I have been to see the robotics club of a technical college. It clears litter and light snow from the campus paths by hand. It wants a tracked sweeping robot with a powered roller brush across its front, which throws the sweepings ahead and collects nothing. Together with partner clubs it would take five a year. Students will try other tools on the machine, so two of them must be able to take the brush off with hand tools.

What it must do:
- sweep at least 0.9 m wide and cover its own tracks;
- travel at 1 m/s and work two hours on a charge, at an average draw of 450 W;
- push 100 N of snow, spread along the brush, with 2 kg more packed in the bristles, also up a 15% ramp;
- clear a 40 mm hump between its tracks, with the brush riding over it;
- pass a 1.35 m gate, brush fitted, and park in a bay 1.85 m long;
- weigh under 70 kg, so that four people can lift it;
- work in rain and slush, down to -15 °C.

An operator always watches it. Someone beside it, and someone at a distance, must each be able to stop tracks and brush. A dead machine must still roll when pushed.

It carries the club's own camera (76 mm across, four M4 holes on a 62 mm circle, 12 V) and computer board (holes 58 x 49 mm apart, 5 V).

The club has a bench drill, a small lathe and hand tools, and does its own repairs. Material and bought parts should stay below 7,000 euros a machine.

We would build it in our small robotics workshop. Our printers take nothing larger than 250 mm square, and there is no money for moulds.

---

**What snow, ramp and battery ask**

1. **Pull.** At 70 kg, the snow in its bristles included, the robot weighs 687 N. The ramp takes 102 N and the snow 100 N. I allow 0.15 of the weight, 103 N, for running resistance. The tracks must pull 305 N together.

2. **Energy.** 450 W for two hours is 900 Wh. A 25.6 V, 40 Ah lithium iron phosphate pack holds 1,024 Wh.

**Tracks that turn on the spot**

3. **Bought rubber belts.** Printed, pinned links would need 54 links and their pins per robot, with grit in every joint. Two endless belts, 260 wide with 27 pitches of 54, avoid that. The wheels stand 378 apart, with one road roller between them, and the tracks are 584 apart. At a friction of 0.6, turning takes 0.6 x 687 x 0.378 / 4 = 39 N m, or 67 N per track.

4. **A metal tub carries the load.** A printed hull that held the axles would creep under steady track tension. So two 6 mm aluminium side plates, slotted rails and cross members form a tub 240 wide inside, and the hull sits on it, free of track loads. The wheels overhang on fixed 40 x 2.5 steel tubes. If pull and tension reach 1 kN, the bending moment is 1,000 x 166 mm = 166 N m. On a section modulus of 2,600 mm³ that gives 64 MPa, low for S355.

5. **Two reductions.** A 250 W motor gives 0.8 N m at 3,000 rpm. With only a 15:1 planetary gearbox on the wheel, it would give 12 N m before losses. That is 107 N per track on the 112 mm pitch radius, where 153 N is needed. It would also hang the track's pull on the gearbox shaft. A 30-tooth pinion and a 64-tooth gear bring the ratio to 32:1:
   - torque at the wheel: 0.8 x 32 x 0.75 = 19 N m, or 170 N per track and 340 N together;
   - speed: 1.1 m/s, limited to 1.0;
   - gearbox: 18 N m at the 38 N m wheel peak, against its 40 N m rating.

6. **Motors fore and aft of the axle.** Gearbox, motor, brake and encoder are 216 long. Two in line don't fit in 240, so one lies ahead of the drive axle and the other behind it.

7. **One wheel design.** Drive and idler wheels share hub, bearings, printed cones and milled HDPE tooth rings. Jack screws move the idler axle through 40 mm: 26 back to fit a track, and 14 ahead as it stretches.

**A brush that follows the ground**

8. **Motor inside the brush.** Outboard in line with the brush, the 196 mm motor would bring the width to about 1,335 and leave 15 mm in the gate. Inside the 75 x 2 core it adds only a cap for its leads, 44 mm at the left end. It gives 0.67 x 16 x 0.9 = 9.6 N m at 250 rpm, so the bristle tips run at 3.3 m/s, three times the travel speed.

9. **Two screws set the height.** An electric lift would add an actuator, a driver and seals to every machine, and the cost aim rules it out. Instead the frame swings on an 8 mm rod and hangs on two M6 screws, 47 behind the pivot. The brush lies 400 ahead, so one turn moves it 400 / 47 = 8.5 mm. A bump lifts the frame off its screws.

10. **Screw load.** I estimate 35 N m from the frame's weight. 2 kg of snow at 0.40 m adds 7.8, and the 100 N push, 89 mm below the pivot, adds 8.9. Each screw carries 51.7 / 0.047 / 2 = 550 N. That is too much for a thread in plastic, so a steel nut plate takes it.

11. **Frame of one tube size.** Sawn 20 x 20 x 2 tube in printed joints needs only a saw and a drill, which the club has. At the cross tube's outer clamp bolt, weight gives 43 MPa and snow 29 MPa, 72 MPa together. Aluminium, with a yield of about 170 MPa, bears that, but not a kerb caught at one end of the brush. At a friction of 0.6 the tracks can push 412 N there: 29 x 412 / 50 = 239 MPa, more than 6063 bears. So the cross tube is S355 steel, 0.8 kg heavier, for 239 + 43 = 282 MPa with the frame's weight, under its 355. The other tubes are aluminium. Two struts tie the pivot to the bow.

**A hull larger than the printer**

12. **Tiles on ribs.** A one-piece shell of 947 x 580 needs a mould. PETG panels, 3 mm thick and up to 217 long, fit the bed. Ribs back the seams, and sealant fills them. The longest print, the 280 mm nose beam, lies corner to corner.

13. **Weight and heat.** The 8 kg battery stands behind the rear axle, against the brush. The motor controllers sit on the aluminium floor, which cools them.

**Stopping and wiring**

14. **Stops in series.** The stern button and a radio stop each cut the supply to two contactors, to the spring-applied track brakes and to the controllers' enable lines. Latching levers under plugs in the motor cover release the brakes. The brush has no such brake, and a hand could reach in while it coasts. So a relay drops out with the same supply and closes a 1 ohm resistor across two of the brush motor's leads. At full speed the motor gives about 22 V there, and the resistor and windings take 22² / 2 / 1.2 = 200 W, or 200 / 26 = 8 N m at the brush. With 2 kg of snow and the motor's rotor, I estimate the brush at 0.04 kg m². It loses 95% of its speed in 3 x 0.04 x 26 / 8 = 0.4 s.

15. **Leads.** Motor leads enter through membrane grommets in the floor. The brush lead has a plug at each end, loops below the pivot and snaps into open clips on the tubes. The aerial leads have slack, so the lid can be lifted before they are unplugged.

**Making five a year**

- Hull, wheel cones, roller drums and frame joints: printed PETG. The clamps and low mounts are solid.
- Side plates: laser-cut 6061, then pocketed and bored. Floor, pans and battery tray: laser-cut 5052, bent where needed.
- Rails and aluminium frame tubes: sawn and drilled 6063. Cross tube: sawn and drilled S355, painted. Bumper: welded S235 tube.
- Wheel hubs, brush hubs and roller spacers: turned 6061. Brush stubs: turned 420 stainless. Axle tubes: S355 with pressed aluminium ends.
- Gears: hobbed 42CrMo4. Pinions: hobbed 16MnCr5.
- Bought: tracks, motors, gearboxes, bearings, bristle rings, battery, controllers and switches.

**Assembly and service**

1. Bolt each drive to its side plate and fit the pinion.
2. Join rails, cross members, plates, bumper, axles and pans.
3. Fit tensioners, hubs, wheels and rollers. Work the tracks on with the idlers back, then tension them.
4. Build the hull on its floor, with motor controllers and fuses, lower it onto two dowels and screw it down.
5. Fit the electronics box, battery, low mounts and struts.
6. Build the brush in its frame, pin it to the mounts and set its height.
7. Close the deck and fit the camera.

The motor cover comes off with the tracks on. The fuses lie behind a stern hatch.

**Check against the brief**

- Sweeping width: met. The ring stack is 995 and the flared ends reach about 1,060; the tracks span 844. At the ground the tips run forward, so sweepings go ahead; the throw is to be tested.
- Speed: met, 1.0 m/s. Two hours: met on a new, warm battery, 1,024 against 900 Wh. Missed on one aged to 80%, 819 Wh, and likely at -15 °C, where only 12% may be lost. A larger pack, kept warm, must be chosen; cold and ageing to be tested.
- Ramp with snow: drive not shown. It has 340 against 305 N, but 35 N of bristle drag on the ground would use up the margin. Nor is the brush's torque: 100 N at its tips takes 12.5 N m, against 9.6 for good. Both loads must be measured, and gearing or motors changed to suit, before release. Grip to be tested: ramp and snow need 202 N, or 0.29 of the weight.
- Hump: met under the body, 49 at the lowest edge of the side plates. The frame can swing the brush up by 107. A hump that lifts the brush also carries its weight, so play and springing come back and only the creep, 85 - 60 = 25, is lost: 107 - 25 = 82 against the 40 asked. Its ride over the hump is to be tested.
- Gate: met, 1,182. Bay: met, 1,650 with the brush raised.
- Mass: the budget was 55 kg, but the pieces add up to about 64. Under 70 by estimate, with only 6 to spare, from which the larger battery must come, so not shown until a machine is weighed.
- Cold: at -15 °C the wheel axles' pressed ends keep at least 0.023 of grip. Work in frost, rain and slush to be tested.
- Both stops and pushing by hand: provided; to be tested. So is the brush's halt after either stop, 0.4 s by estimate.
- Brush removal: provided. The rod, the plug and the clips free it with hand tools; to be tried by two students.
- Camera and computer: met, with matching holes and 12 V and 5 V supplies.
- Cost: not costed, so 7,000 euros is still open; the parts list must be priced. Printed tiles, bought tracks, shared wheels, one tube size and no lift actuator serve it.
- Repairs: tubes and small turned parts suit the club's tools; prints, gears and side plates must be listed as spares.

Trade-offs I accept, and risks that stay open:
- Play and sag lower the brush by about 60 mm when new and 85 after creep, by estimate. Seven to ten turns of the screws take this up.
- The side arms pry along the layers of the printed corner joints. The stress there must be worked out, and a metal gusset added if it is too high.
- The brush motor may run 55 W x 1.1 K/W = 60 K above the air. A cut-out guards it; whether it trips within two hours on a warm day is to be tested, and the current limit set to suit.
- Both idlers share an axle, so tracks are bought in matched pairs.
- Nothing senses contact or obstacles, so the operator must watch. Surviving a kerb caught at one end of the brush is missed. The cross tube bears the tracks' push of 412 N, but a printed joint may not, and a turning brush could break loose. The nearer push arm then carries 412 x 629 / 158 = 1,640 N, and every printed joint back to the low mounts must be sized for the push, which costs weight. The blow at 1 m/s isn't in these sums and must be tested at a kerb.

Not yet in the model that follows:
- Printed frame joints that survive a kerb: holds up release.
- A larger battery, kept warm, for two hours in frost and with age: holds up release.

design.py (build123d, millimetres) builds the pieces and their assembly, and ends with product, the parts list, where each made piece names the folder of its shop programs. Its other words: bodies: what moves as one, the first standing still; joins: how the copies of a body hold; joints: a tree, each at 0 in the pose drawn; stops: copies that meet at the end of a range; couples: gears, screws, belts and cables; rolls: how it runs on the floor; cables: drawn only; order: each copy with the way it comes from, and how far; show: about six seconds of the product at work; along: threaded on before the wire is fixed; yearly: how many are made in a year; spec: the ratings, loads, sizes and flows of such a product; drives: what moves each axis; tools: tool points with their payload; tolerances: datums, sizes and fits that matter, by piece. Part 1 of 5:

FILE: design.py
"""Tracked sweeping robot with a front roller brush. The nose points to -y; the robot's left is +x."""

import math
from collections import defaultdict
from functools import cache

from build123d import *


# ---- Hull
HALF, STERN = 290, 520  # half width; y of the transom
DECK, KNUCKLE, CHINE, BELLY, CHIN = 500, 460, 312, 277, 190  # heights of the creases
BELLY_HALF, CHIN_RAKE = 200, 26
CHIN_EDGE = [(-368, CHIN), (-331, 214), (-288, BELLY - 8), (-288, BELLY)]  # where the chin ends aft: y, z
BOW_R, BOW_ANGLE = 520, 43  # each side curves in from y = 0 and runs into the round nose
BOW_TOP, BOW_FOOT, FACET_ANGLE = -427, -408, 22  # the flat bow face and the facets beside it
PANEL, SKIN, SEAM = 165, 3, 0.4  # length of a side panel; wall; half of a seam's gap, whose sealant isn't drawn
CHIN_GAP = 1  # under the cheek and bow panels, so that they seat on their ribs and not on the chin
SLOT_L, SLOT_W, SLOT_RISE = 85, 30, 18
SCREW_IN, SCREW_HIGH, SCREW_LOW, SCREW_BOW = 13, 445, 326, 290  # panel screws: from the seam, and their heights
RIB_HALF, RIB_T, RIB_WEB, RIB_DEPTH, RIB_FOOT = 22, 6, 4, 22, 12  # ribs behind the seams
LEDGE, LEDGE_T = 62, 6  # the ledge under the deck, measured in from the side
GASKET_T, GASKET_GAP = 1.5, 1  # closed-cell foam, squeezed by a third
TILE_RIB_X, TILE_RIB_H, TILE_RIB_END = 60, 16, 25  # ribs under the middle tiles
LID_INSET, LID_PATTERN = 52, (-55, -22.5, 22.5, 55)  # lid screws about the middle of each belt panel
DECK_SEAM, DECK_ROWS = 85, (STERN, 432, 287, 120, -80, -278, -400)
JOINER_PITCH, STRAP_JOINERS = 26, (232, -140)
STRINGER_X, STRINGER_ENDS = 127, (-245, 480)
STRINGER_EXTRA = (398, 254, 234, 214, 194, -113, -133, -153, -173, -212, -232)
POST_D, POST_YS, POST_THREAD = 12, (473, -60), (5, 12)  # posts under the stringers
CAMERA_Y, CAMERA_Z, CAMERA_D, CAMERA_PCD = -456, 522, 76, 62
NECK_SECTIONS = ((-24, 58, 46), (-4, 56, 40), (4, 47, 38), (14, 39, 36.5), (26, 35.5, 35.5), (40, 35, 35))  # height; half width across and along the slope
SHROUD, SCOOP_D, SCOOP_L = 12, 10, 22  # the head's lip round the camera, and four scoops in it
STERN_FLANGE, CONTROL_WALL, CONTROL_HOLE = 22, 6, 22.5  # IEC 60947-5-1 holes for the controls in the transom
HATCH_Z, HATCH_WAY, HATCH_LAP = 364, (124, 116), 16  # a hand's way to the fuses
HATCH_HOLE = 3.6  # ISO 273 coarse for M3, under flat-seated heads that follow the inserts
BEAM_L, BEAM_W = 280, 40  # under the seam between the lid and the nose tiles

# ---- Chassis
FLOOR_T, PLATE_T, SHEET_T, BEND_R = 2, 6, 1.5, 1.5
TUB_HALF, TUB_FRONT, TUB_REAR, TUB_BOTTOM = 120, -290, 300, 86
PROFILE, RAIL_ENDS = 20, (-310, 515)  # 20 series extrusion with 6 mm slots
RAIL_CAP_T, RAIL_CAP_PEG = 3, 10  # caps cover the rails' sawn ends, and grip in their screw ports
PLATE_FRONT, PLATE_BOTTOM, LOW_MEMBER_Z, LAP_Y, DRAIN_Y, DRAIN_D = -335, 83, 100, 48, -55, 6
PLATE_REAR = TUB_REAR + SHEET_T + 2  # the side plates stand proud of the motor cover's edges
POCKET_DEPTH, POCKET_R = 4, 10  # in the inner face of each side plate
POCKETS = [((-284, -230), (163, 198)), ((-222, -128), (168, 230)), ((-120, -10), (168, 230)), ((-108, -26), (93, 160)),
           ((10, 82), (168, 230)), ((26, 104), (93, 160))]  # spans in y and z
MOTOR_POCKETS = {1: ((180, 272), (194, 230)), -1: ((90, 198), (194, 230))}  # beside each side's gearbox
DOWEL, PLATE_DOWELS, HULL_DOWEL_Y, PLATE_DOWEL_L, HULL_DOWEL_L, HULL_DOWEL_IN = 4, (-165, 40), 170, 20, 40, 34
FLOOR_DRAINS, RELEASE_HOLE = ((20, -250), (45, 135), (134, 440)), 40
RAIL_SCREWS, FLOOR_SCREWS, PAN_SCREW_X = (-220, -110, 0, 80, 189), (-255, -30, 135, 228, 480), 70

# ---- Running gear
TRACK_X, TRACK_W, TRACK_T, LUG_H = 292, 260, 8, 8
TRACK_PITCH, TEETH, RUN_PITCHES = 54, 13, 7
ROW, WINDOW_W, WINDOW_L = 74, 25.5, 33  # rows of windows either side of the track's middle
WHEEL_W, WHEEL_SEAT_R, WHEEL_WEB = 93, 99, 10
TOOTH_W, TOOTH_H, TOOTH_ROOT, TOOTH_TIP = 20, 7.5, 25, 19  # 6.8 of play along a bent window and 5.5 across it
GUIDE_PLAY = 0.75  # each side of the track's middle band, which the two rows of teeth guide between them
ROLLER_D, ROLLER_WALL, ROLLER_LIP = 110, 4, 8
AXLE_D, AXLE_WALL, ROLLER_AXLE_D, ROLLER_AXLE_WALL = 40, 2.5, 25, 2  # fixed steel tubes; peak track pull tilts a hub by 1 mrad
AXLE_HALF, AXLE_THREAD, END_SEAT, END_GRIP, PLUG_GRIP = 297, (8, 19), 20, 0.07, 0.06  # tapped ends are pressed into the tubes
END_FIT = ("H7", "js6")  # tube and pressed end, on the sizes as drawn; this grip alone keeps a wheel or roller on, in frost too
END_SWELL, SWELL_L = 0.05, 28  # the tubes are ground smaller where the pressed ends swell them, so the bearings slide over
WHEEL_BEARING, HUB_BEARING = (20, 42, 12), (40, 52, 7)  # a 6004 locates each hub and a 61808 floats on the tube
ROLLER_BEARING, BRUSH_BEARING = (25, 37, 7), (15, 35, 14)  # 61805, 2202
CIRCLIP, CIRCLIP_GROOVE, CIRCLIP_IN = (44.5, 36.5, 1.75), 1.85, 6  # DIN 472 for a 42 bore, so far inside the hub's end
SET_COLLAR, SET_SCREW = (56, AXLE_D + 0.1, 11), (5, 8)  # the collars locate the drive axle between the side plates
SEAT_GRIP, BOND_LINE, AXLE_PLAY = 0.02, 0.3, 0.04  # outer rings are pressed into metal or bonded into plastic; inner rings slide on
END_FLOAT = 0.2  # behind an outer ring, so that the clamped spacer doesn't load the balls
HUB_IN, HUB_OUT, HUB_PILOT, HUB_SEAL_D, HUB_FLANGE_D, HUB_BORE = 148, 322, 52, 70, 84, 42
WHEEL_PCD, GEAR_PCD, GEAR_SPIGOT, GEAR_SCREWS, SEAL_D = 69, 61, 3, 8, 85
WHEEL_DOWEL, WHEEL_DOWEL_L = 6, 32  # two pins drive each wheel and bring its two rows of teeth in line
DOWEL_SLOT = (WHEEL_DOWEL + 1.2, WHEEL_DOWEL + 0.3)  # radial, in the cones: the hub's pilot centres them and the pins only drive
MODULE, GEAR_TEETH, PINION_TEETH, GEAR_W, GEAR_WEB, PINION_W, BACKLASH = 2, 64, 30, 14, 3, 16, 0.1
MESH_ANGLE, PLANETARY = 45, 15  # pinion from upright; ratio of the gearbox
GEARBOX_PILOT, GEARBOX_PCD, GEARBOX_SHAFT, GEARBOX_L, MOTOR_L, BRAKE_L = 40, 52, 14, 82, 88, 30  # 60 mm frame
RELEASE_L = 96  # each brake's latching lever ends over a plugged hole in the motor cover
CASE_H, CASE_WALL, CASE_SEAT = 32.6, 2.6, 24.6  # gear case, greased and bedded on liquid gasket
SLACK, TAKE_UP, JACK_PITCH = 26, 14, 1.25  # the idlers go aft to let a track over the teeth, and ahead as it stretches
BLOCK_H, BLOCK_T, BLOCK_BACK, BLOCK_NOSE, NOSE_H, TAIL_H, BLOCK_FACET = 50, 20, 92, 80, 32, 20, 30  # slide block
BLOCK_BORE, BLOCK_CLAMP = AXLE_D + 0.3, -69  # the play lets one idler stand 10 ahead of the other; y of the clamp screw
HOUSING_R, HOUSING_HEAD, HOUSING_FACE, HOUSING_T, THRUST_T = 55, 122, 172, 30, 3  # tensioner, ahead of the idler axle

# ---- Brush frame
TUBE, TUBE_WALL, SOCKET, SOCKET_BORE, LEAD_IN = 20, 2, 32, 20.3, 1
BUMPER_X, BUMPER_Y, BUMPER_END, BUMPER_BOLTS, CLIP_Y = 110, -490, -232, (-318, -250), -410
PIVOT_Y, PIVOT_Z, DROP, LIFT = -565, 214, 5, 15
STOP_LANDS, STOP_GAP = (40, 54), 28  # each socket's tail swings in a pocket of its mount, so far behind the pivot
HEIGHT_Y, HEIGHT_SCREW, HEIGHT_PITCH = 47, (6, 30), 1  # a screw bears on each tail; one turn moves the brush by 8.5
NUT_PLATE, STOP_PAD = (32, 17, 4), (12, 1.5)  # its steel thread under the pocket's roof, and its steel seat in the tail
ARM_X, ARM_SLOPE, ARM_REACH, ARM_ENDS = 79, 22, 126, (14, 111)
SOCKET_BOLTS, CLAMP_BOLTS, CLAMP_PITCH = (26, 43), (85, 100), 20
FORK_HOLE = 5.1  # drilled through clamp and cross tube together: the bolts carry the tube's torque in shear, and spare the jaws
SIDE_X, CORNER_BOLT, CORNER_PITCH, END_BOLTS, END_H = 550, 28, 20, (-42, 24), 54
MOUNT_H, BRACE_HALF, CHEEK_OUT, CHEEK_HOLES, EYE_W, SIDE_PLAY = 40, 54, 104, (52, 68), 26, 0.5
STRUT_TOP, STRUT_START, STRUT_BOLT, PIVOT_ROD = (168, -385, 468), 18, 14, 290
BRACKET_LAND = 2  # upright, where a strut bracket's top runs out on the belt
SLEEVE_D = 12  # pivot sleeves
CROSS_CLIPS, ARM_CLIP, CLIP_RISE, CLIP_EYE = (200, 320, 440), 115, 10.5, (-17.5, -2.5)  # open clips carry the brush lead behind the tubes
CLIP_MOUTH = 9.3  # the lead snaps through it
END_SPAN, CAP_SPAN, CAP_WALL, CAP_PORT_X, VENT_D, VENT_L = (-38, 54), (12, 60), 3.2, 39, 12, 10  # end blocks, and the cap outside the left one

# ---- Brush
BRUSH_Y, BRUSH_R = -965, 125
RING_W, RING_D, BAND_RINGS, BANDS = 30, 90, 8, 4
COLLAR_FREE, COLLAR_W = 10, 7  # five sponge collars press the stack together and take up 10 either way in its length
BRISTLES, BRISTLE, SWEPT_RINGS = 45, 2.4, range(8, 19)
CORE_D, CORE_WALL, CORE_HALF = 75, 2, 514
STRIP_W, STRIP_T, STRIP_SCREWS = 12, 4, (-470, -240, -10, 200)  # drive strips
# The motor lies in heat paste in a fixed black can, which runs 1 inside the core: about 1.1 K/W to the air, 60 K at the rated 55 W of loss
CAN_D, CAN_BORE, CAN_SEAT, CAN_END, PLUG_T = 69, 64, 64.6, 496, 10  # it ends short of the hub's screws
BRUSH_LEAD, MOTOR_CORE, CORES_PCD = 10, 2.6, 4.4  # sheathed 3 x 2.5 mm2 with sensor cores; the motor's own PTFE cores
BUSH_SEAT = (12, 8)  # a rubber bush seals and grips the cores in the hollow stub
BRUSH_MOTOR_D, BRUSH_MOTOR_L, BRUSH_FACE, BRUSH_PILOT, BRUSH_PCD, BRUSH_SHAFT = 63, 196, 276, 40, 52, 12
DRIVER_X, DRIVER_W, TORQUE_T, TORQUE_PITCH, STUB_FLATS = 238, 22, 8, 38, 12.5

# ---- Electrics
BATTERY, BATTERY_Y, STRAP_W, STRAP_BOLT_X, TRAY_HALF = (260, 170, 165), 330, 25, 150, 162
POLE_D, POLE_AT, STRAP_YS = 16, (77, 72), (-55, 10)  # the nearer strap stays 41 from the poles, which wear boots
PAD_FREE, PAD_T, PAD_L, TRAY_WINDOW = 5, 3.5, 240, (190, 120)  # foam under each strap presses the battery down
BOX, BOX_Y, BOX_WALL, BOX_BOSS, BUFFER_H = (200, 130, 52), -160, 2.4, 8, 15
BOARD, BOARD_X, BOARD_HOLES = (112, 76, 1.6), -34, (104, 68)
COMPUTER_X, COMPUTER_HOLES = 60, (49, 58)  # Raspberry Pi hole pattern
JACK_Y, JACK_Z, JACK_DEPTH, PLUG_L = -52.5, 8, 9, 26
JACKS = {"USB plug": ((12, 4.5), (0, -18)), "Network plug": ((11.7, 8), (18,))}  # USB-A and RJ45 mouths; their places across the computer
GROMMET_X, GROMMET_HOLE, CRADLE_AT = 62, 50, (168, -135)
MOTOR_LEADS = {"motor": (7, -14), "brake": (3, 2), "encoder": (4, 15)}  # diameter; place in the grommet
# Sockets on the control board: x, y, series. Two take the same plug only where they have the same pin-out.
BOARD_SOCKETS = {"J1": (-41, -31, "XT30"), "J2": (-43.5, 31, "VH"), "J3": (-24.5, 31, "XH"), "J4": (-15, 31, "XH"), "J5": (-5.5, 31, "XH"),
                 "J6": (7.2, 31, "XH"), "J7": (23.4, 31, "XH"), "J8": (39.6, 31, "XH"), "J9": (-18, -31, "PH"), "J10": (30, -31, "XH"),
                 "J11": (1, -31, "XH"), "J12": (-34, 31, "XH"), "J13": (-29.5, -31, "PH"), "J14": (15, -31, "XH")}
SOCKET_PITCH = {"XT30": 5, "VH": 3.96, "XH": 2.5, "PH": 2}  # Amass XT30; JST VH, XH and PH
FLOOR_UNITS = {"Track controller": ([(-90, 55), (90, 55)], (0, 120)), "Brush controller": ([(0, 55)], (0, 120)),
               "Fuse block": ([(-48, 458)], (90, 0)), "Main fuse": ([(53, 434)], (76, 0)), "Blade fuse": ([(50, 460), (50, 483)], (50, 0)),
               "Contactor": ([(168, 458), (-168, 458)], (0, 62)), "Precharge resistor": ([(-181, 386)], (0, 44)), "Stop receiver": ([(0, 185)], (0, 90)),
               "Brake relay": ([(35, -52)], (46, 0)), "Brake resistor": ([(84, -52)], (0, 44)),
               "Converter": ([(-12, -322)], (84, 0)), "Inertial sensor": ([(-54, -258)], (46, 0))}  # centres; span of the two screws

CLEAR = {2.9: 3.3, 3: 3.4, 4: 4.5, 4.2: 4.5, 5: 5.5, 6: 6.6, 8: 9}
PILOT, SUNK_HEAD = {2.9: 2.3, 4.2: 3.3}, {2.9: 5.5, 3: 6.72, 4: 8.96, 4.2: 8.4, 5: 11.2}  # ISO 7050 and ISO 10642 heads
INSERT_HOLE, BENT_HOLE, CLINCH_HOLE = 4, 6, {4: 5.4, 5: 6.4}  # for an M3 insert; for an M5 screw beyond a bend; for clinch nuts
PINION_KEY, DRIVER_KEY = 5, 4  # DIN 6885

# ---- Sizes that follow
UP, DOWN, LEFT, RIGHT, AHEAD, AFT = (0, 0, 1), (0, 0, -1), (1, 0, 0), (-1, 0, 0), (0, -1, 0), (0, 1, 0)
SIDES = {"left": 1, "right": -1}
CUT, KEEP = Mode.SUBTRACT, Mode.INTERSECT


def sin(angle):
    return math.sin(math.radians(angle))


def cos(angle):
    return math.cos(math.radians(angle))


BELT = DECK - KNUCKLE
WHEEL_R = round(TEETH * TRACK_PITCH / (2 * math.pi) - TRACK_T / 2, 1)  # the track's cords run on the pitch circle
TOOTH_ROW = ROW - (WINDOW_W - TOOTH_W) / 2 + GUIDE_PLAY
NOSE_R = BOW_R - (BOW_R - HALF) / cos(BOW_ANGLE)
NOSE_Y = -(BOW_R - NOSE_R) * sin(BOW_ANGLE)
BOW_ARC = BOW_R * math.radians(BOW_ANGLE)
SEAMS = (-STERN, -2 * PANEL, -PANEL, 0, BOW_ARC / 2, BOW_ARC, BOW_ARC + NOSE_R * math.radians(90 - BOW_ANGLE))  # girths
SLOTS = (-2.5 * PANEL, -1.5 * PANEL, -0.5 * PANEL, 0.25 * BOW_ARC, 0.75 * BOW_ARC)
BILGE_ANGLE = math.degrees(math.atan2(CHINE - BELLY, HALF - BELLY_HALF))
FLOOR, UNDER_DECK = BELLY + FLOOR_T, DECK - SKIN
LEDGE_TOP = UNDER_DECK - GASKET_GAP
RIB_TOP = LEDGE_TOP - LEDGE_T - SEAM
POST_L = UNDER_DECK - TUBE - FLOOR
PLATE_OUT, RAIL_X, RAIL_Z = TUB_HALF + PLATE_T, TUB_HALF - PROFILE / 2, BELLY - PROFILE
MEMBER_YS = (TUB_FRONT + PROFILE / 2, TUB_REAR - PROFILE / 2)
AXLE_Y, AXLE_Z = RUN_PITCHES * TRACK_PITCH / 2, WHEEL_R + TRACK_T + LUG_H
ROLLER_Z = TRACK_T + LUG_H + ROLLER_D / 2
HUB_L, HUB_FLANGE = HUB_OUT - HUB_IN, TRACK_X - WHEEL_WEB - HUB_IN
AXLE_L, ROLLER_AXLE_L = 2 * AXLE_HALF, 2 * (TRACK_X + WHEEL_W) - 2  # the rollers' is short of its stack, so the end screws clamp it
AXLE_SEAT, ROLLER_SEAT = AXLE_D - 2 * AXLE_WALL + 0.5, ROLLER_AXLE_D - 2 * ROLLER_AXLE_WALL + 0.5
BEARING_OUT = HUB_OUT - CIRCLIP_IN
DRUM_L = 2 * (WHEEL_W - ROLLER_LIP)
CENTRES = MODULE * (GEAR_TEETH + PINION_TEETH) / 2
PINION_AT = (CENTRES * cos(MESH_ANGLE), CENTRES * sin(MESH_ANGLE))
PINION_SEAT = HUB_IN - (GEAR_W + PINION_W) / 2 - TUB_HALF
CROSS_Y, CROSS_Z = PIVOT_Y - ARM_REACH * cos(ARM_SLOPE), PIVOT_Z - ARM_REACH * sin(ARM_SLOPE)
SIDE_REACH = math.hypot(CROSS_Y - BRUSH_Y, CROSS_Z - BRUSH_R)
SIDE_SLOPE = math.degrees(math.atan2(CROSS_Z - BRUSH_R, CROSS_Y - BRUSH_Y))
SIDE_ENDS = (TUBE / 2 + 0.5, round(SIDE_REACH) + 32.5)
CROSS_HALF = SIDE_X + TUBE / 2
FORK_GAP = SOCKET + 2 * SIDE_PLAY
STRUT_FOOT = Vector(CHEEK_OUT + EYE_W / 2, PIVOT_Y, PIVOT_Z)
STRUT_END = round((Vector(STRUT_TOP) - STRUT_FOOT).length)
STACK_HALF = (BANDS * BAND_RINGS * RING_W + (BANDS + 1) * COLLAR_W) / 2
STOP_ROOF = STOP_GAP / 2 - NUT_PLATE[2]
END_IN, END_OUT = SIDE_X - SOCKET / 2, SIDE_X + SOCKET / 2
CAN_L, PLUG_D = CAN_END - BRUSH_FACE + PLUG_T, CAN_SEAT - 0.1
SPACERS = {  # outside, bore, length
    "Roller axle tube": (28, 25.6, 2 * TUB_HALF),
    "Roller collar": (28, 25.6, TRACK_X - WHEEL_W - PLATE_OUT),
    "Roller spacer": (28, 25.6, 2 * (WHEEL_W - ROLLER_BEARING[2])),
    "Stub collar": (20, 16, END_IN - CORE_HALF - BRUSH_BEARING[2]),
    "Pivot sleeve": (SLEEVE_D, 9, FORK_GAP),
}


# ======== Places. A spot is a place whose z points out of the work, as a screw's does.

def spot(at, way=UP, x_dir=None):
    return Location(Plane(origin=at, x_dir=x_dir, z_dir=way))


def point(place, x=0, y=0, z=0):
    return (place * Pos(x, y, z)).position


def way_of(place, x=0, y=0, z=1):
    return point(place, x, y, z) - place.position


def across(place):
    """The like place on the other side of the robot."""
    at, way, x_dir = (Vector(-v.X, v.Y, v.Z) for v in (place.position, way_of(place), way_of(place, 1, 0, 0)))
    return spot(at, way, x_dir)


def both(spots):
    return [*spots, *map(across, spots)]


def on(place, spots):
    return [place * s for s in spots]


def raised(spots, by):
    return [s * Pos(0, 0, by) for s in spots]


def behind(spots, grip):
    """Where the nuts of these bolts sit."""
    return [s * Pos(0, 0, -grip) * Rot(180, 0, 0) for s in spots]


def circle_of(count, pcd, z, way=UP, start=0):
    return [Rot(0, 0, start + k * 360 / count) * spot((pcd / 2, 0, z), way) for k in range(count)]


def corners_of(span, z, x=0):
    return [Pos(x + i * span[0] / 2, j * span[1] / 2, z) for i in (-1, 1) for j in (-1, 1)]


def station(girth):
    """On the hull's left outline, so far ahead of y = 0: x points outward and y aft."""
    if girth <= 0:
        return Pos(HALF, -girth)
    if girth <= BOW_ARC:
        return Pos(HALF - BOW_R, 0) * Rot(0, 0, -math.degrees(girth / BOW_R)) * Pos(BOW_R, 0)
    return Pos(0, NOSE_Y) * Rot(0, 0, -BOW_ANGLE - math.degrees((girth - BOW_ARC) / NOSE_R)) * Pos(NOSE_R, 0)


def middle(bay):
    return (SEAMS[bay] + SEAMS[bay + 1]) / 2


def side_spot(girth, z):
    return station(girth) * spot((0, 0, z), LEFT)


def belt_spot(girth, rise=BELT / 2):
    return station(girth) * spot((-rise, 0, KNUCKLE + rise), (1, 0, 1), AFT)


def bilge_z(x, inset=0):
    return BELLY + ((x - BELLY_HALF) * sin(BILGE_ANGLE) + inset) / cos(BILGE_ANGLE)


def bilge_spot(girth):
    at = point(station(girth), -20)
    return spot((at.X, at.Y, bilge_z(at.X)), (sin(BILGE_ANGLE), 0, -cos(BILGE_ANGLE)))


def bow_spot(x, z):
    lean = (BOW_TOP - BOW_FOOT) / (KNUCKLE - BELLY)
    return spot((x, BOW_FOOT + lean * (z - BELLY), z), (0, -1, lean), LEFT)


def shaft(side, x, y, z):
    """On an axis across the robot: z points outward and x up."""
    return spot((side * x, y, z), (side, 0, 0), UP)


def motor_place(side):
    return shaft(side, TUB_HALF, AXLE_Y, AXLE_Z) * Pos(*PINION_AT)


FACET = Pos(station(BOW_ARC).position) * Rot(0, 0, -FACET_ANGLE)
PIVOT = Pos(0, PIVOT_Y, PIVOT_Z)
ARMS = PIVOT * Rot(ARM_SLOPE, 0, 0)  # the push arms run along its -y
CROSS = Pos(0, CROSS_Y, CROSS_Z) * Rot(SIDE_SLOPE, 0, 0)  # the side arms run along its -y
BRUSH = CROSS * Pos(0, -SIDE_REACH) * spot((0, 0, 0), LEFT, UP)  # z along the brush, to the left
STRUT_WAY = (Vector(STRUT_TOP) - STRUT_FOOT).normalized()
STRUT = spot(STRUT_FOOT, STRUT_WAY, Vector(LEFT) - STRUT_WAY * STRUT_WAY.X)
CAMERA, NECK = spot((0, CAMERA_Y, CAMERA_Z), AHEAD, LEFT), belt_spot(SEAMS[6])


def seam_screws(girth):
    return [side_spot(girth, SCREW_HIGH), side_spot(girth, SCREW_LOW), belt_spot(girth), bilge_spot(girth)]


# Screws of the hull's left half
PANEL_SCREWS = [s for seam in SEAMS[:5] for d in (-SCREW_IN, SCREW_IN) if seam + d > -STERN for s in seam_screws(seam + d)]
PANEL_SCREWS += [side_spot(BOW_ARC - SCREW_IN, SCREW_BOW), FACET * spot((0, -SCREW_IN, SCREW_BOW), LEFT),
                 bow_spot(SCREW_IN, SCREW_BOW), belt_spot(SEAMS[6] - SCREW_IN - 2)]
BRACKET_BOLTS = [belt_spot(BOW_ARC - 21, 23), belt_spot(BOW_ARC + 23, 23), side_spot(BOW_ARC - 20, SCREW_HIGH - 3)]
SADDLE_SCREWS = [bow_spot(SCREW_IN, SCREW_HIGH), Pos(SCREW_IN, -346, DECK)]
FOOT_REACH = {1: 120, 2: 120, 3: 120, 4: 95, 5: 42, 6: 62}  # how far each rib's foot runs in from the side
FOOT_SCREWS = [station(SEAMS[k]) * spot((11 - reach, y, BELLY), DOWN) for k, reach in FOOT_REACH.items() for y in (-10, 10) if k < 6 or y > 0]
FOOT_SCREWS += [spot((x, STERN - SCREW_IN, BELLY), DOWN) for x in (45, 135, 180)]
BUTT_SCREWS = [spot((DECK_SEAM - SKIN, STERN - SCREW_IN, z), RIGHT) for z in (320, 400, 470)]
LEDGE_SCREWS = [station(middle(bay) + d) * Pos(-LID_INSET, 0, DECK) for bay in range(6) for d in LID_PATTERN]
LEDGE_SCREWS += [Pos(DECK_SEAM + d, STERN - SCREW_IN, DECK) for d in (-15, 15)]
BEAM_LID_SCREWS = [Pos(DECK_SEAM + d, DECK_ROWS[5] + SCREW_IN, DECK) for d in (-SCREW_IN, SCREW_IN)]
BEAM_SCREWS = [Pos(x, DECK_ROWS[5] - SCREW_IN, DECK) for x in (SCREW_IN, DECK_SEAM)]
CROSS_JOINERS = [Pos(DECK_SEAM, y, UNDER_DECK) for y in DECK_ROWS[1:5]]
SEAM_JOINERS = [Pos(DECK_SEAM, y, UNDER_DECK) for y in STRAP_JOINERS]
CRADLE = Pos(*CRADLE_AT, UNDER_DECK)
CROSS_HOLES, CRADLE_HOLES = corners_of((JOINER_PITCH, JOINER_PITCH), SKIN), corners_of((28, 54), SKIN)
SEAM_HOLES = circle_of(2, JOINER_PITCH, SKIN)
STRINGER_YS = sorted([y + d for y in DECK_ROWS[1:5] for d in (-SCREW_IN, SCREW_IN)] + list(STRINGER_EXTRA))
TILE_SCREWS = [j * s for j in CROSS_JOINERS for s in CROSS_HOLES] + [j * s for j in SEAM_JOINERS for s in SEAM_HOLES]
TILE_SCREWS += on(CRADLE, CRADLE_HOLES) + [Pos(STRINGER_X, y, DECK) for y in STRINGER_YS]
CAMERA_SCREWS = [Rot(0, 0, a) * spot((CAMERA_PCD / 2, 0, -10), DOWN) for a in (-15, 50, 130, 195)]
CONTROLS = {"Stop button": spot((0, STERN, 464), AFT, LEFT), "Isolator": spot((175, STERN, 420), AFT, LEFT)}
CONTROLS["Charge socket"] = across(CONTROLS["Isolator"])
HATCH = spot((0, STERN, HATCH_Z), AFT, LEFT)
HATCH_SCREWS = [Pos(i * (HATCH_WAY[0] + HATCH_LAP) / 2, j * (HATCH_WAY[1] + HATCH_LAP) / 2) for i in (-1, 1) for j in (-1, 0, 1)]
BRUSH_SOCKET = spot((80, -325, BELLY), DOWN, LEFT)

# Screws of the chassis
CHIN_SCREWS = [Pos(x, y, FLOOR) for x, y in ((38, -395), (85, -395), (176, -304))]
FLOOR_SPOTS = [Pos(RAIL_X, y, FLOOR) for y in FLOOR_SCREWS]
RAIL_SPOTS = [spot((PLATE_OUT, y, RAIL_Z - PROFILE / 2), LEFT, UP) for y in RAIL_SCREWS]
PLATE_PINS, HULL_PIN = [spot((PLATE_OUT, y, RAIL_Z - PROFILE / 2), LEFT) for y in PLATE_DOWELS], Pos(RAIL_X, HULL_DOWEL_Y, BELLY)
MEMBER_SPOTS = [spot((PLATE_OUT, y, RAIL_Z - PROFILE / 2), LEFT) for y in MEMBER_YS]
LOW_MEMBER_SPOTS = [spot((PLATE_OUT, y, LOW_MEMBER_Z), LEFT) for y in MEMBER_YS]
PAN_SPOTS = [spot((PAN_SCREW_X, y, z), way, UP) for y, way in ((TUB_FRONT - SHEET_T, AHEAD), (TUB_REAR + SHEET_T, AFT))
             for z in (LOW_MEMBER_Z, RAIL_Z - PROFILE / 2)]
LAP_SPOTS, DRAIN = both([spot((PAN_SCREW_X, LAP_Y, TUB_BOTTOM - SHEET_T), DOWN)]), spot((0, DRAIN_Y, TUB_BOTTOM), DOWN)
BUMPER_SPOTS = [spot((PLATE_OUT, y, PIVOT_Z), LEFT) for y in BUMPER_BOLTS]
POSTS = both([Pos(STRINGER_X, y, FLOOR) for y in POST_YS])
STRAP_BOLTS = [Pos(x, y, 2 * SHEET_T) for x in (-STRAP_BOLT_X, STRAP_BOLT_X) for y in STRAP_YS]
BUFFERS = corners_of((150, 108), 0)
BOX_LID_SCREWS = corners_of((BOX[0] - 10, BOX[1] - 10), BOX[2] + BOX_WALL)
UNIT_SCREWS = [Pos(x + k * dx / 2, y + k * dy / 2, FLOOR) for centres, (dx, dy) in FLOOR_UNITS.values() for x, y in centres for k in (-1, 1)]
CASE_SCREWS = [Rot(0, 0, a) * Pos(77, 0, CASE_SEAT) for a in (-40, -112, 112)] + [Pos(*PINION_AT) * Rot(0, 0, -20) * Pos(43, 0, CASE_SEAT)]
GEARBOX_SCREWS = circle_of(4, GEARBOX_PCD, PLATE_T, start=45)
MOTOR_SCREWS = circle_of(4, 70, -GEARBOX_L - 7, DOWN, 45)
RELEASES = [spot((*tuple(point(motor_place(side), z=-GEARBOX_L - MOTOR_L - BRAKE_L / 2))[:2], TUB_BOTTOM - SHEET_T), DOWN) for side in SIDES.values()]
HOUSING_SCREWS = [Pos(k * x, y, 14.4) for k in (-1, 1) for x, y in ((32.5, -28), (27, 56), (27, 128))]
BLOCK_SET = Rot(0, 0, 45) * spot((BLOCK_FACET, 0, BLOCK_T / 2), LEFT)
COLLAR_SET = spot((SET_COLLAR[0] / 2, 0, SET_COLLAR[2] / 2), LEFT)
WHEEL_PINS = [Rot(0, 0, a) * Pos(WHEEL_PCD / 2, 0) for a in (-45, 45)]
THRUST_SCREW = spot((15, HOUSING_FACE + THRUST_T, BLOCK_T / 2), AFT)
TOOTH_SCREWS = circle_of(TEETH, 2 * (WHEEL_R + TOOTH_H), TOOTH_ROW, LEFT)
DRUM_SCREWS = circle_of(3, ROLLER_D - 1, -ROLLER_LIP - 10, LEFT)
MOUNT_BOLTS = [Pos(72, BUMPER_Y - PIVOT_Y, MOUNT_H / 2), Pos(BUMPER_X, BUMPER_Y - PIVOT_Y + 26, MOUNT_H / 2)]
CLIP_SCREW = spot((TUBE / 2 + 3, 0, 0), LEFT)
PAD_SEAT = Rot(-DROP - ARM_SLOPE, 0, 0) * Pos(0, HEIGHT_Y - 1, STOP_ROOF)
DRIVE_END = CROSS * Pos(SIDE_X, -SIDE_REACH)
CAP_SCREWS = [spot((SOCKET / 2 + 3, y, z), LEFT) for y in (-30, 30) for z in (-21, 21)]
CAP_YS = (END_SPAN[0] - CAP_WALL - 0.3, END_SPAN[1] + CAP_WALL + 0.3)
CAP_VENT, CAP_SOCKET = spot((CAP_PORT_X, CAP_YS[0], 6), AHEAD, LEFT), spot((CAP_PORT_X, CAP_YS[1], 0), AFT, UP)
TUBE_CLIPS = [spot((x, TUBE / 2, 0), AFT, LEFT) for x in CROSS_CLIPS] + [spot((SIDE_X + TUBE / 2, -ARM_CLIP, 0), LEFT, AFT)]

# Screws of the brush, along its own axis
STRIP_SPOTS = [s for z in STRIP_SCREWS for s in circle_of(2, CORE_D + 2 * STRIP_T, z, LEFT)]
DRIVER_SPOTS = circle_of(2, CORE_D + 2 * STRIP_T, DRIVER_X + DRIVER_W / 2, LEFT)
HUB_SPOTS = circle_of(4, RING_D - 4, -8, LEFT, 45)
CORE_ENDS = [Pos(0, 0, CORE_HALF), Rot(180, 0, 0) * Pos(0, 0, CORE_HALF)]
CAN_SPOTS = [s for z in (PLUG_T / 2, CAN_L - PLUG_T / 2) for s in circle_of(4, CAN_D - 0.4, z, LEFT)]


def tensioner(side):
    """On the side plate at the idler axle: z points outward and y ahead."""
    return spot((side * PLATE_OUT, -AXLE_Y, AXLE_Z), (side, 0, 0), (0, 0, side))


# ======== Features, used inside a part

def block(xs, ys, zs, mode=Mode.ADD, at=Location()):
    with Locations(at * Pos(*(sum(span) / 2 for span in (xs, ys, zs)))):
        Box(*(abs(b - a) for a, b in (xs, ys, zs)), mode=mode)


def about(size, centre=0):
    return centre - size / 2, centre + size / 2


def prism(points, span, plane=Plane.XY, radius=0, mode=Mode.ADD):
    with BuildSketch(plane.offset(span[0])) as outline:
        area = sum(a[0] * b[1] - a[1] * b[0] for a, b in zip(points, [*points[1:], points[0]]))
        Polygon(*(points if area > 0 else points[::-1]), align=None)
        if radius:
            fillet(outline.vertices(), radius)
    extrude(outline.sketch, span[1] - span[0], dir=plane.z_dir, mode=mode)


def pad(xs, ys, span, radius, plane=Plane.XY, mode=Mode.ADD):
    prism([(xs[0], ys[0]), (xs[1], ys[0]), (xs[1], ys[1]), (xs[0], ys[1])], span, plane, radius, mode)


def turned(profile, at=Location(), mode=Mode.ADD):
    """A body of revolution about z, from (diameter, z) corners."""
    with BuildSketch(Plane(at * Location(Plane.XZ))) as half:
        Polygon(*[(d / 2, z) for d, z in profile], align=None)
    revolve(half.sketch, Axis(at.position, way_of(at)), mode=mode)


def boss(d, span, spots=(Location(),), mode=Mode.ADD):
    with Locations(*raised(spots, sum(span) / 2)):
        Cylinder(d / 2, span[1] - span[0], mode=mode)


def drill(spots, d, depth):
    if spots:
        boss(d, (-depth, 1), spots, CUT)


def countersink(spots, d, head, depth):
    drill(spots, d, depth)
    if spots:
        with Locations(*raised(spots, 1)):
            Cone(d / 2, head / 2 + 1, (head - d) / 2 + 1, align=(Align.CENTER, Align.CENTER, Align.MAX), mode=CUT)


def lead_in(place, width=SOCKET_BORE, height=SOCKET_BORE):
    """Chamfers the mouth of a socket or fork."""
    with BuildPart(mode=Mode.PRIVATE) as mouth:
        Box(width + 2 * LEAD_IN + 1, height + 2 * LEAD_IN + 1, 4 * LEAD_IN)
        chamfer(mouth.edges().group_by(Axis.Z)[0], 2 * LEAD_IN + 0.5)
    add(place * mouth.part, mode=CUT)


def near(part, spots, margin=8):
    """Those spots that fall on this part."""
    box = part.bounding_box(optimal=False)
    return [s for s in spots if all(lo - margin < v < hi + margin for lo, v, hi in zip(box.min, s.position, box.max))]


def blunted(part, *ways, by=0.5):
    """With its outermost corner broken toward each of these ways."""
    box = part.bounding_box()
    with BuildPart() as blunt:
        add(part)
        for way in map(Vector, ways):
            split(bisect_by=Plane(max(box.min, box.max, key=way.dot) - way * by, z_dir=-way))
    return blunt.part


def mirrored(part):
    with BuildPart() as other:
        add(part)
        mirror(about=Plane.YZ, mode=Mode.REPLACE)
    return other.part


def folded(path, width, plane):
    """Bent sheet along the corners of its middle line."""
    with BuildSketch(plane) as section:
        with BuildLine():
            FilletPolyline(*path, radius=BEND_R + SHEET_T / 2)
        trace(line_width=SHEET_T)
    extrude(section.sketch, width / 2, both=True)


# ======== Hull

@cache
def plan(inset):
    """The hull's outline from above, so far inside the sides."""
    half, join = HALF - inset, point(station(BOW_ARC), -inset)
    with BuildSketch() as outline:
        with BuildLine():
            Polyline((half, 0), (half, STERN), (-half, STERN), (-half, 0))
            TangentArc((-half, 0), (-join.X, join.Y), tangent=(0, -1))
            ThreePointArc((-join.X, join.Y), (0, NOSE_Y - NOSE_R + inset), (join.X, join.Y))
            TangentArc((half, 0), (join.X, join.Y), tangent=(0, -1))
        make_face()
    return outline.sketch


def plan_slab(inset, span, mode=Mode.ADD):
    extrude(Pos(0, 0, span[0]) * plan(inset), span[1] - span[0], dir=UP, mode=mode)


def bow_outline(inset):
    back, front = point(FACET, -inset, 60), point(FACET, -inset, -120)
    return [(back.X, back.Y), (-back.X, back.Y), (-front.X, front.Y), (front.X, front.Y)]


@cache
def hull(inset):
    """The hull as one solid, so far inside its skin; panels, ribs and saddles are cut from it."""
    top = DECK - min(inset, 0)
    with BuildPart() as body:
        plan_slab(inset, (BELLY, top))
        rim = [e for e in body.edges().group_by(Axis.Z)[-1] if e.center().Y < STERN - 1]
        chamfer(rim, top - KNUCKLE + inset * math.tan(math.pi / 8))
        prism(bow_outline(inset), (BELLY, KNUCKLE - inset))
        block(about(600), about(600), (-inset, 100), CUT, bow_spot(0, KNUCKLE))
        for side in SIDES.values():
            edge = [(BELLY_HALF, CHIN), (BELLY_HALF, bilge_z(BELLY_HALF, inset)), (HALF + 20, bilge_z(HALF + 20, inset)), (HALF + 20, CHIN)]
            prism([(side * x, z) for x, z in edge], about(3 * STERN), Plane.XZ, mode=CUT)
    return body.part


@cache
def layer(outer, inner):
    with BuildPart() as shell:
        add(hull(outer))
        add(hull(inner), mode=CUT)
    return shell.part


@cache
def belt_band():
    with BuildPart() as band:
        add(hull(0))
        block(about(3 * HALF), about(3 * STERN), (LEDGE_TOP - LEDGE_T, LEDGE_TOP), KEEP)
        plan_slab(LEDGE, (KNUCKLE, DECK), CUT)
        add(layer(0, SKIN))
    return band.part


def keep_bay(bay, span):
    """Leaves what lies between two seams."""
    aft, fore = station(SEAMS[bay]) * Pos(0, -SEAM), station(SEAMS[bay + 1]) * Pos(0, SEAM)
    corners = [point(aft, -120), point(aft, 60), point(station(middle(bay)), 60), point(fore, 60), point(fore, -120)]
    prism([(c.X, c.Y) for c in corners], span, mode=KEEP)


def oval(place, length, width, mode):
    with BuildSketch(Plane(place)) as outline:
        SlotOverall(length, width)
    extrude(outline.sketch, 12, both=True, mode=mode)


@cache
def side_panel(bay):
    with BuildPart() as panel:
        add(layer(0, SKIN))
        keep_bay(bay, (BELLY + (CHIN_GAP if bay > 3 else SEAM), KNUCKLE - SEAM))
        drill(near(panel.part, PANEL_SCREWS + SADDLE_SCREWS), CLEAR[2.9], SKIN + 1)
        drill(near(panel.part, BRACKET_BOLTS), CLEAR[4], SKIN + 1)
    return panel.part


@cache
def belt_panel(bay):
    with BuildPart() as panel:
        add(belt_band())
        keep_bay(bay, (KNUCKLE, LEDGE_TOP))
        plan_slab(0.8, (KNUCKLE, DECK), KEEP)
        if bay < len(SLOTS):
            oval(belt_spot(SLOTS[bay], SLOT_RISE), SLOT_L, SLOT_W, CUT)
        else:
            oval(NECK, 17, 16, CUT)  # the camera's lead
        drill(near(panel.part, PANEL_SCREWS), CLEAR[2.9], SKIN + 1)
        drill(near(panel.part, BRACKET_BOLTS), CLEAR[4], SKIN + 1)
        drill(near(panel.part, LEDGE_SCREWS), INSERT_HOLE, 12)
    return panel.part


def rehomed(part, home):
    """A part of the hull, brought to its own origin."""
    with BuildPart() as own:
        add(home.inverse() * part)
    return Part(own.part.solids())


def centred(part, girth):
    return rehomed(part, station(girth) * Pos(0, 0, KNUCKLE))


def screen(girth):
    """A dark pane that shuts a slot against rain."""
    with BuildPart() as backing:
        add(layer(SKIN + 0.05, SKIN + 1.65))
        oval(belt_spot(girth, SLOT_RISE), SLOT_L + 12, SLOT_W + 6, KEEP)
    return rehomed(backing.part, belt_spot(girth, SLOT_RISE))


@cache
def rib(seam, half=RIB_HALF):
    """Backs a seam from floor to deck ledge"""
    place, reach = station(SEAMS[seam]), FOOT_REACH[seam]
    with BuildPart() as frame:
        add(hull(SKIN))
        block((-reach, 20), (-half, half), (FLOOR, RIB_TOP), KEEP, place)
        for depth, web in ((RIB_T, RIB_WEB), (RIB_DEPTH, -1)):
            with BuildPart(mode=CUT):
                add(hull(SKIN + depth))
                block((-reach - 1, 20), (-half - 1, half - web), (FLOOR + RIB_FOOT, DECK), KEEP, place)
        drill(near(frame.part, both(PANEL_SCREWS + SADDLE_SCREWS[:1])), PILOT[2.9], 11)
        drill(near(frame.part, both(FOOT_SCREWS)), PILOT[4.2], FLOOR_T + RIB_FOOT + 1)
        drill(near(frame.part, BRACKET_BOLTS), CLEAR[4], 11)
        drill(near(frame.part, [NECK]), 16, 14)
    return centred(frame.part, SEAMS[seam])


@cache
def transom(x0, x1, wall=SKIN):
    """A part of the flat stern, flanged all round"""
    flange = (STERN - STERN_FLANGE, STERN)
    with BuildPart() as panel:
        add(hull(SKIN))
        block((x0, x1), flange, (FLOOR, LEDGE_TOP), KEEP)
        block((HALF - LEDGE - SEAM, HALF), flange, (RIB_TOP, DECK), CUT)
        with BuildPart(mode=CUT):
            add(hull(SKIN + RIB_T))
            block((x0 + (RIB_T if x0 > 0 else SKIN), x1 - SKIN), (flange[0] - 1, STERN - wall), (FLOOR + RIB_FOOT, RIB_TOP), KEEP)
            block((HALF - LEDGE - RIB_T, HALF), (0, STERN), (RIB_TOP - RIB_WEB, DECK), CUT)
        drill(near(panel.part, PANEL_SCREWS), PILOT[2.9], 11)
        drill(near(panel.part, both(FOOT_SCREWS)), PILOT[4.2], FLOOR_T + RIB_FOOT + 1)
        drill(near(panel.part, both(LEDGE_SCREWS[-2:])), INSERT_HOLE, 12)
        drill(both(BUTT_SCREWS), PILOT[2.9] if x0 > 0 else CLEAR[2.9], 11)
        controls = near(panel.part, CONTROLS.values())
        if x0 > 0:
            seat = controls[0].position
            block((x0, seat.X + 35), (STERN - CONTROL_WALL, STERN), about(70, seat.Z))
        else:
            pad(*map(about, HATCH_WAY), (-wall, 0), 8, Plane(HATCH), CUT)
            drill(on(HATCH, HATCH_SCREWS), INSERT_HOLE, wall)
        drill(controls, CONTROL_HOLE, CONTROL_WALL + 1)
    return panel.part


@cache
def tile(row, x0, x1):
    rear = DECK_ROWS[row] - (SEAM if row else 0)
    with BuildPart() as plate:
        add(hull(0))
        block((x0 + SEAM, x1 - SEAM), (DECK_ROWS[row + 1] + SEAM, rear), (UNDER_DECK, DECK), KEEP)
        plan_slab(BELT - 2, (KNUCKLE, DECK), KEEP)
        if x0 < 0:
            ends, ribs = (DECK_ROWS[row + 1] + TILE_RIB_END, DECK_ROWS[row] - TILE_RIB_END), (UNDER_DECK - TILE_RIB_H, UNDER_DECK)
            for x, y in zip(about(2 * TILE_RIB_X), about((ends[1] - ends[0]) / 2, sum(ends) / 2)):
                block(about(RIB_WEB, x), ends, ribs)
                block(about(2 * TILE_RIB_X), about(RIB_WEB, y), ribs)
        countersink(near(plate.part, both(TILE_SCREWS + BEAM_SCREWS), 1), CLEAR[2.9], SUNK_HEAD[2.9], 4)
        countersink(near(plate.part, both(LEDGE_SCREWS + BEAM_LID_SCREWS), 1), CLEAR[3], SUNK_HEAD[3], 4)
        if saddle := near(plate.part, SADDLE_SCREWS, 1):
            boss(9, (-9, -SKIN), saddle)
            drill(saddle, PILOT[2.9], 10)
    return blunted(plate.part, LEFT, by=0.8) if rear < 0 and x1 == HALF else plate.part


def make_rear_side_panel():
    return centred(side_panel(0), middle(0))


def make_side_panel():
    return centred(side_panel(1), middle(1))


def make_left_shoulder_panel():
    return centred(side_panel(3), SEAMS[3])


def make_right_shoulder_panel():
    return mirrored(make_left_shoulder_panel())


def make_left_cheek_panel():
    return centred(side_panel(4), SEAMS[4])


def make_right_cheek_panel():
    return mirrored(make_left_cheek_panel())


def make_left_bow_panel():
    return blunted(centred(side_panel(5), middle(5)), LEFT, RIGHT, AHEAD, AFT)


def make_right_bow_panel():
    return mirrored(make_left_bow_panel())


def make_belt_panel():
    return centred(belt_panel(1), middle(1))


def make_shoulder_belt_panel():
    return centred(belt_panel(3), middle(3))


def make_left_rear_belt_panel():
    return centred(belt_panel(0), middle(0))


def make_right_rear_belt_panel():
    return mirrored(make_left_rear_belt_panel())


def make_left_cheek_belt_panel():
    return centred(belt_panel(4), middle(4))


def make_right_cheek_belt_panel():
    return mirrored(make_left_cheek_belt_panel())


def make_left_nose_belt_panel():
    return centred(belt_panel(5), middle(5))


def make_right_nose_belt_panel():
    return mirrored(make_left_nose_belt_panel())


def make_slot_screen():
    return screen(SLOTS[1])


def make_curved_slot_screen():
    return screen(SLOTS[3])


def make_rib():
    return rib(1)


def make_left_shoulder_rib():
    return rib(3)


def make_right_shoulder_rib():
    return mirrored(make_left_shoulder_rib())


def make_left_cheek_rib():
    return rib(4)


def make_right_cheek_rib():
    return mirrored(make_left_cheek_rib())


def make_left_strut_rib():
    return rib(5, RIB_HALF + 12)


def make_right_strut_rib():
    return mirrored(make_left_strut_rib())


def make_stem_rib():
    return rib(6)


def make_stern_panel():
    return transom(-DECK_SEAM, DECK_SEAM, CONTROL_WALL)


def hatch_plate(thickness):
    pad(*(about(size + 2 * HATCH_LAP) for size in HATCH_WAY), (0, thickness), 8)


def make_fuse_hatch():
    with BuildPart() as hatch:
        hatch_plate(SKIN)
        pad(*(about(size - 1) for size in HATCH_WAY), (-CONTROL_WALL, 0), 8)
        pad(*(about(size - 1 - 2 * SKIN) for size in HATCH_WAY), (-CONTROL_WALL, 0), 5, mode=CUT)
        drill(raised(HATCH_SCREWS, SKIN), HATCH_HOLE, SKIN)
    return hatch.part


def make_hatch_gasket():
    with BuildPart() as gasket:
        hatch_plate(GASKET_T)
        pad(*map(about, HATCH_WAY), (0, GASKET_T), 8, mode=CUT)
        boss(HATCH_HOLE, (0, GASKET_T), HATCH_SCREWS, CUT)
    return gasket.part


def make_left_stern_quarter():
    return transom(DECK_SEAM, HALF)


def make_right_stern_quarter():
    return mirrored(make_left_stern_quarter())

def make_middle_tile_a():
    return tile(0, -DECK_SEAM, DECK_SEAM)


def make_left_tile_a():
    return tile(0, DECK_SEAM, HALF)


def make_right_tile_a():
    return mirrored(make_left_tile_a())


def make_middle_tile_b():
    return tile(1, -DECK_SEAM, DECK_SEAM)


def make_left_tile_b():
    return tile(1, DECK_SEAM, HALF)


def make_right_tile_b():
    return mirrored(make_left_tile_b())


def make_middle_tile_c():
    return tile(2, -DECK_SEAM, DECK_SEAM)


def make_left_tile_c():
    return tile(2, DECK_SEAM, HALF)


def make_right_tile_c():
    return mirrored(make_left_tile_c())


def make_middle_tile_d():
    return tile(3, -DECK_SEAM, DECK_SEAM)


def make_left_tile_d():
    return tile(3, DECK_SEAM, HALF)


def make_right_tile_d():
    return mirrored(make_left_tile_d())


def make_middle_tile_e():
    return tile(4, -DECK_SEAM, DECK_SEAM)


def make_left_tile_e():
    return tile(4, DECK_SEAM, HALF)


def make_right_tile_e():
    return mirrored(make_left_tile_e())


def make_left_nose_tile():
    return tile(5, 0, HALF)


def make_right_nose_tile():
    return mirrored(make_left_nose_tile())


def chin_shape(inset):
    seam, corner = point(FACET, -inset), point(FACET, -inset, -60)
    corner = seam + (corner - seam) * ((BOW_FOOT + inset - seam.Y) / (corner.Y - seam.Y))
    wing = point(station(BOW_ARC - 90), -inset)
    with BuildPart() as shape:
        with BuildSketch(Plane.XY.offset(BELLY)):
            Polygon((0, corner.Y), (corner.X, corner.Y), (seam.X, seam.Y), (wing.X, wing.Y), (0, wing.Y), align=None)
        rake = Vector(0, CHIN_RAKE, CHIN - BELLY)
        extrude(amount=rake.length, dir=rake.normalized())
    return shape.part


def make_left_chin():
    with BuildPart() as chin:
        add(chin_shape(0))
        with BuildPart(mode=CUT):
            add(chin_shape(SKIN))
            block(about(500), about(900), (BELLY - 8, BELLY), CUT)  # leaves a flange under the floor
        add(chin_shape(22), mode=CUT)
        prism([*CHIN_EDGE, (0, BELLY), (0, CHIN)], (0, HALF), Plane.YZ, mode=CUT)
        block((BUMPER_X - 24, BUMPER_X + 11), (-450, -340), (CHIN, PIVOT_Z + 19), CUT)
        block((SEAM, BELLY_HALF - 1), (-450, 0), (CHIN - 1, FLOOR), KEEP)
        drill(CHIN_SCREWS, PILOT[2.9], 12)
    return chin.part


def make_right_chin():
    return mirrored(make_left_chin())


def make_lid_gasket():
    with BuildPart() as gasket:
        plan_slab(BELT - 2, (0, GASKET_T))
        with BuildPart(mode=CUT):
            plan_slab(LEDGE, (0, GASKET_T))
            block(about(2 * HALF), (STERN - STERN_FLANGE, STERN), (0, GASKET_T), CUT)
            block(about(2 * HALF), about(BEAM_W, DECK_ROWS[5]), (0, GASKET_T), CUT)
        drill(on(Pos(0, 0, GASKET_T - DECK), both(LEDGE_SCREWS + BEAM_LID_SCREWS + BEAM_SCREWS)), CLEAR[3], 2)
    return gasket.part


def joiner(length, screws):  # under the deck's seams
    with BuildPart() as plate:
        pad(about(JOINER_PITCH + 12), about(length), (-RIB_T, 0), 5)
        drill(screws, PILOT[2.9], 10)
    return plate.part


def make_cross_joiner():
    return joiner(JOINER_PITCH + 12, CROSS_HOLES)


def make_seam_joiner():
    return joiner(14, SEAM_HOLES)


BEAM_HOME = Pos(0, DECK_ROWS[5], UNDER_DECK) * Rot(0, 0, 45)  # it lies across the printer's bed, corner to corner


def make_nose_beam():  # carries the lid's front edge and its gasket from ledge to ledge
    seam, under = DECK_ROWS[5], LEDGE_TOP - LEDGE_T
    with BuildPart() as beam:
        plan_slab(LEDGE + SEAM, (under, LEDGE_TOP))
        pad(about(BEAM_L), about(BEAM_W, seam), (under, LEDGE_TOP), 8, mode=KEEP)
        prism([(-128, under), (128, under), (100, under - 14), (-100, under - 14)], about(RIB_WEB, -seam), Plane.XZ)
        drill(both(BEAM_SCREWS), PILOT[2.9], 12)
        drill(both(BEAM_LID_SCREWS), INSERT_HOLE, 12)
    return rehomed(beam.part, BEAM_HOME)


def square_tube(span):
    """Along z."""
    block(about(TUBE), about(TUBE), span)
    block(about(TUBE - 2 * TUBE_WALL), about(TUBE - 2 * TUBE_WALL), span, CUT)


def tube_holes(zs, way=LEFT):
    return [spot(Vector(way) * (TUBE / 2) + Vector(0, 0, z), way) for z in zs]


TUBES = {  # span along z; holes as (spots, diameter, depth)
    "Deck stringer": (STRINGER_ENDS, [(tube_holes(STRINGER_YS), PILOT[2.9], 4)]),
    "Strut": ((STRUT_START, STRUT_END), [(tube_holes((STRUT_START + 26, STRUT_END - STRUT_BOLT)), CLEAR[5], TUBE + 3)]),
    "Push arm": (ARM_ENDS, [(tube_holes(SOCKET_BOLTS + CLAMP_BOLTS), CLEAR[5], TUBE + 3)]),
    "Cross tube": (about(2 * CROSS_HALF), [
        (tube_holes([k * z for k in (-1, 1) for z in about(CLAMP_PITCH, ARM_X)]), FORK_HOLE, TUBE + 3),
        (tube_holes([k * (SIDE_X - n * CORNER_PITCH) for k in (-1, 1) for n in range(3)]), CLEAR[5], TUBE + 3),
        (tube_holes(CROSS_CLIPS, AHEAD), PILOT[2.9], 4)]),
    "Side arm": (SIDE_ENDS, [(tube_holes([CORNER_BOLT, *(SIDE_REACH + d for d in END_BOLTS)]), CLEAR[5], TUBE + 3),
                             (tube_holes([SIDE_REACH], AFT), BRUSH_BEARING[0] + 0.5, TUBE + 6), (tube_holes([ARM_CLIP], AHEAD), PILOT[2.9], 4)]),
}


def drilled_tube(name):
    span, holes = TUBES[name]
    with BuildPart() as tube:
        square_tube(span)
        for hole in holes:
            drill(*hole)
    return tube.part


def tapped_rod(d, length, thread, depth):
    with BuildPart() as rod:
        boss(d, (0, length))
        chamfer(rod.edges().filter_by(GeomType.CIRCLE), 0.8)
        drill([Pos(0, 0, length), spot((0, 0, 0), DOWN)], thread, depth)
    return rod.part


def make_deck_stringer():
    return drilled_tube("Deck stringer")


def make_deck_post():
    return tapped_rod(POST_D, POST_L, *POST_THREAD)


def make_aerial_cradle():
    with BuildPart() as cradle:
        pad(about(46), about(66), (-17, 0), 4)
        block(about(40.4), about(40.4), (-14, 0), CUT)
        block(about(10), (0, 40), (-12, 0), CUT)
        drill(CRADLE_HOLES, PILOT[2.9], 12)
    return cradle.part


def make_sensor_mount():
    slope = (0, -1, 1)
    with BuildPart() as mount:
        add(hull(-5))
        with BuildSketch(Plane(spot((0, -393, 487), slope, LEFT))):
            Circle(62)
        extrude(amount=70, both=True, mode=KEEP)
        boss(118, (KNUCKLE - 50, DECK + 10), [Pos(0, -382)], KEEP)
        with BuildPart(mode=CUT):  # leaves a round tongue on the bow
            block(about(120), about(40, BOW_TOP), (CHINE, KNUCKLE))
            boss(70, about(40), [spot((0, BOW_TOP, KNUCKLE + 9), AHEAD)], CUT)
        for height, *half_widths in NECK_SECTIONS:
            with BuildSketch(Plane(NECK).offset(height)):
                Ellipse(*half_widths)
        loft()
        with BuildPart() as head:
            boss(CAMERA_D + 10, (-46, SHROUD), [CAMERA])
            fillet(head.edges().filter_by(GeomType.CIRCLE).sort_by(Axis.Y)[-1], 24)
            fillet(head.edges().filter_by(GeomType.CIRCLE).sort_by(Axis.Y)[0], 3)
            boss(SCOOP_D, (-SCOOP_L, 0), [CAMERA * s * Rot(0, -14, 0) for s in circle_of(4, CAMERA_D + 11, 0, start=45)], CUT)
        boss(CAMERA_D + 0.6, (0, 60), [CAMERA], CUT)
        add(hull(0), mode=CUT)
        boss(44, (-12, 48), [NECK], CUT)  # way for the lead
        drill([CAMERA], 46.4, 40)
        drill(on(CAMERA, CAMERA_SCREWS), CLEAR[4], 11)
        boss(8.5, (0, 70), on(CAMERA, CAMERA_SCREWS), CUT)
        for side, screw in zip(SIDES.values(), on(CAMERA, CAMERA_SCREWS[::3])):  # the lower screws' ways run out as grooves along the neck
            x, y, z = screw.position
            block((x, side * CAMERA_D), (y + 12, y + 70), about(8.4, z), CUT)
        drill(raised(both(SADDLE_SCREWS), 5), CLEAR[2.9], 6)
        boss(7, (3.5, 30), both(SADDLE_SCREWS), CUT)
    return mount.part


@cache
def make_left_strut_bracket():
    seam, mouth = station(BOW_ARC), STRUT_END - 26
    bolt = on(STRUT, [spot((SOCKET / 2 - 1, 0, STRUT_END - STRUT_BOLT), LEFT)])
    with BuildPart() as bracket:
        add(hull(-6))
        pad(about(60), (KNUCKLE - 28, UNDER_DECK), (-60, 40), 9, Plane(seam * Location(Plane.YZ)), KEEP)
        ridge = [(-33, 490), (-24, 502), (8, 495), (40, 476), (36, 452), (0, 436), (-10, 450)]
        prism(ridge, (-12, 16), Plane(seam * Location(Plane.XZ)), 3)
        pad(about(SOCKET - 2), about(SOCKET - 2), (mouth, STRUT_END + 8), 4, Plane(STRUT))
        lead_in(STRUT * spot((0, 0, mouth), DOWN, LEFT))
        add(hull(-0.05), mode=CUT)
        plan_slab(UNDER_DECK - KNUCKLE - BRACKET_LAND, (KNUCKLE, DECK), CUT)
        block(about(SOCKET_BORE), about(SOCKET_BORE), (mouth - 30, STRUT_END), CUT, STRUT)
        drill(raised(BRACKET_BOLTS, 6), CLEAR[4], 8)
        drill(bolt, CLEAR[5], SOCKET)
        boss(12, (0, 30), bolt + behind(bolt, SOCKET - 2), CUT)
    return bracket.part


def make_right_strut_bracket():
    return mirrored(make_left_strut_bracket())
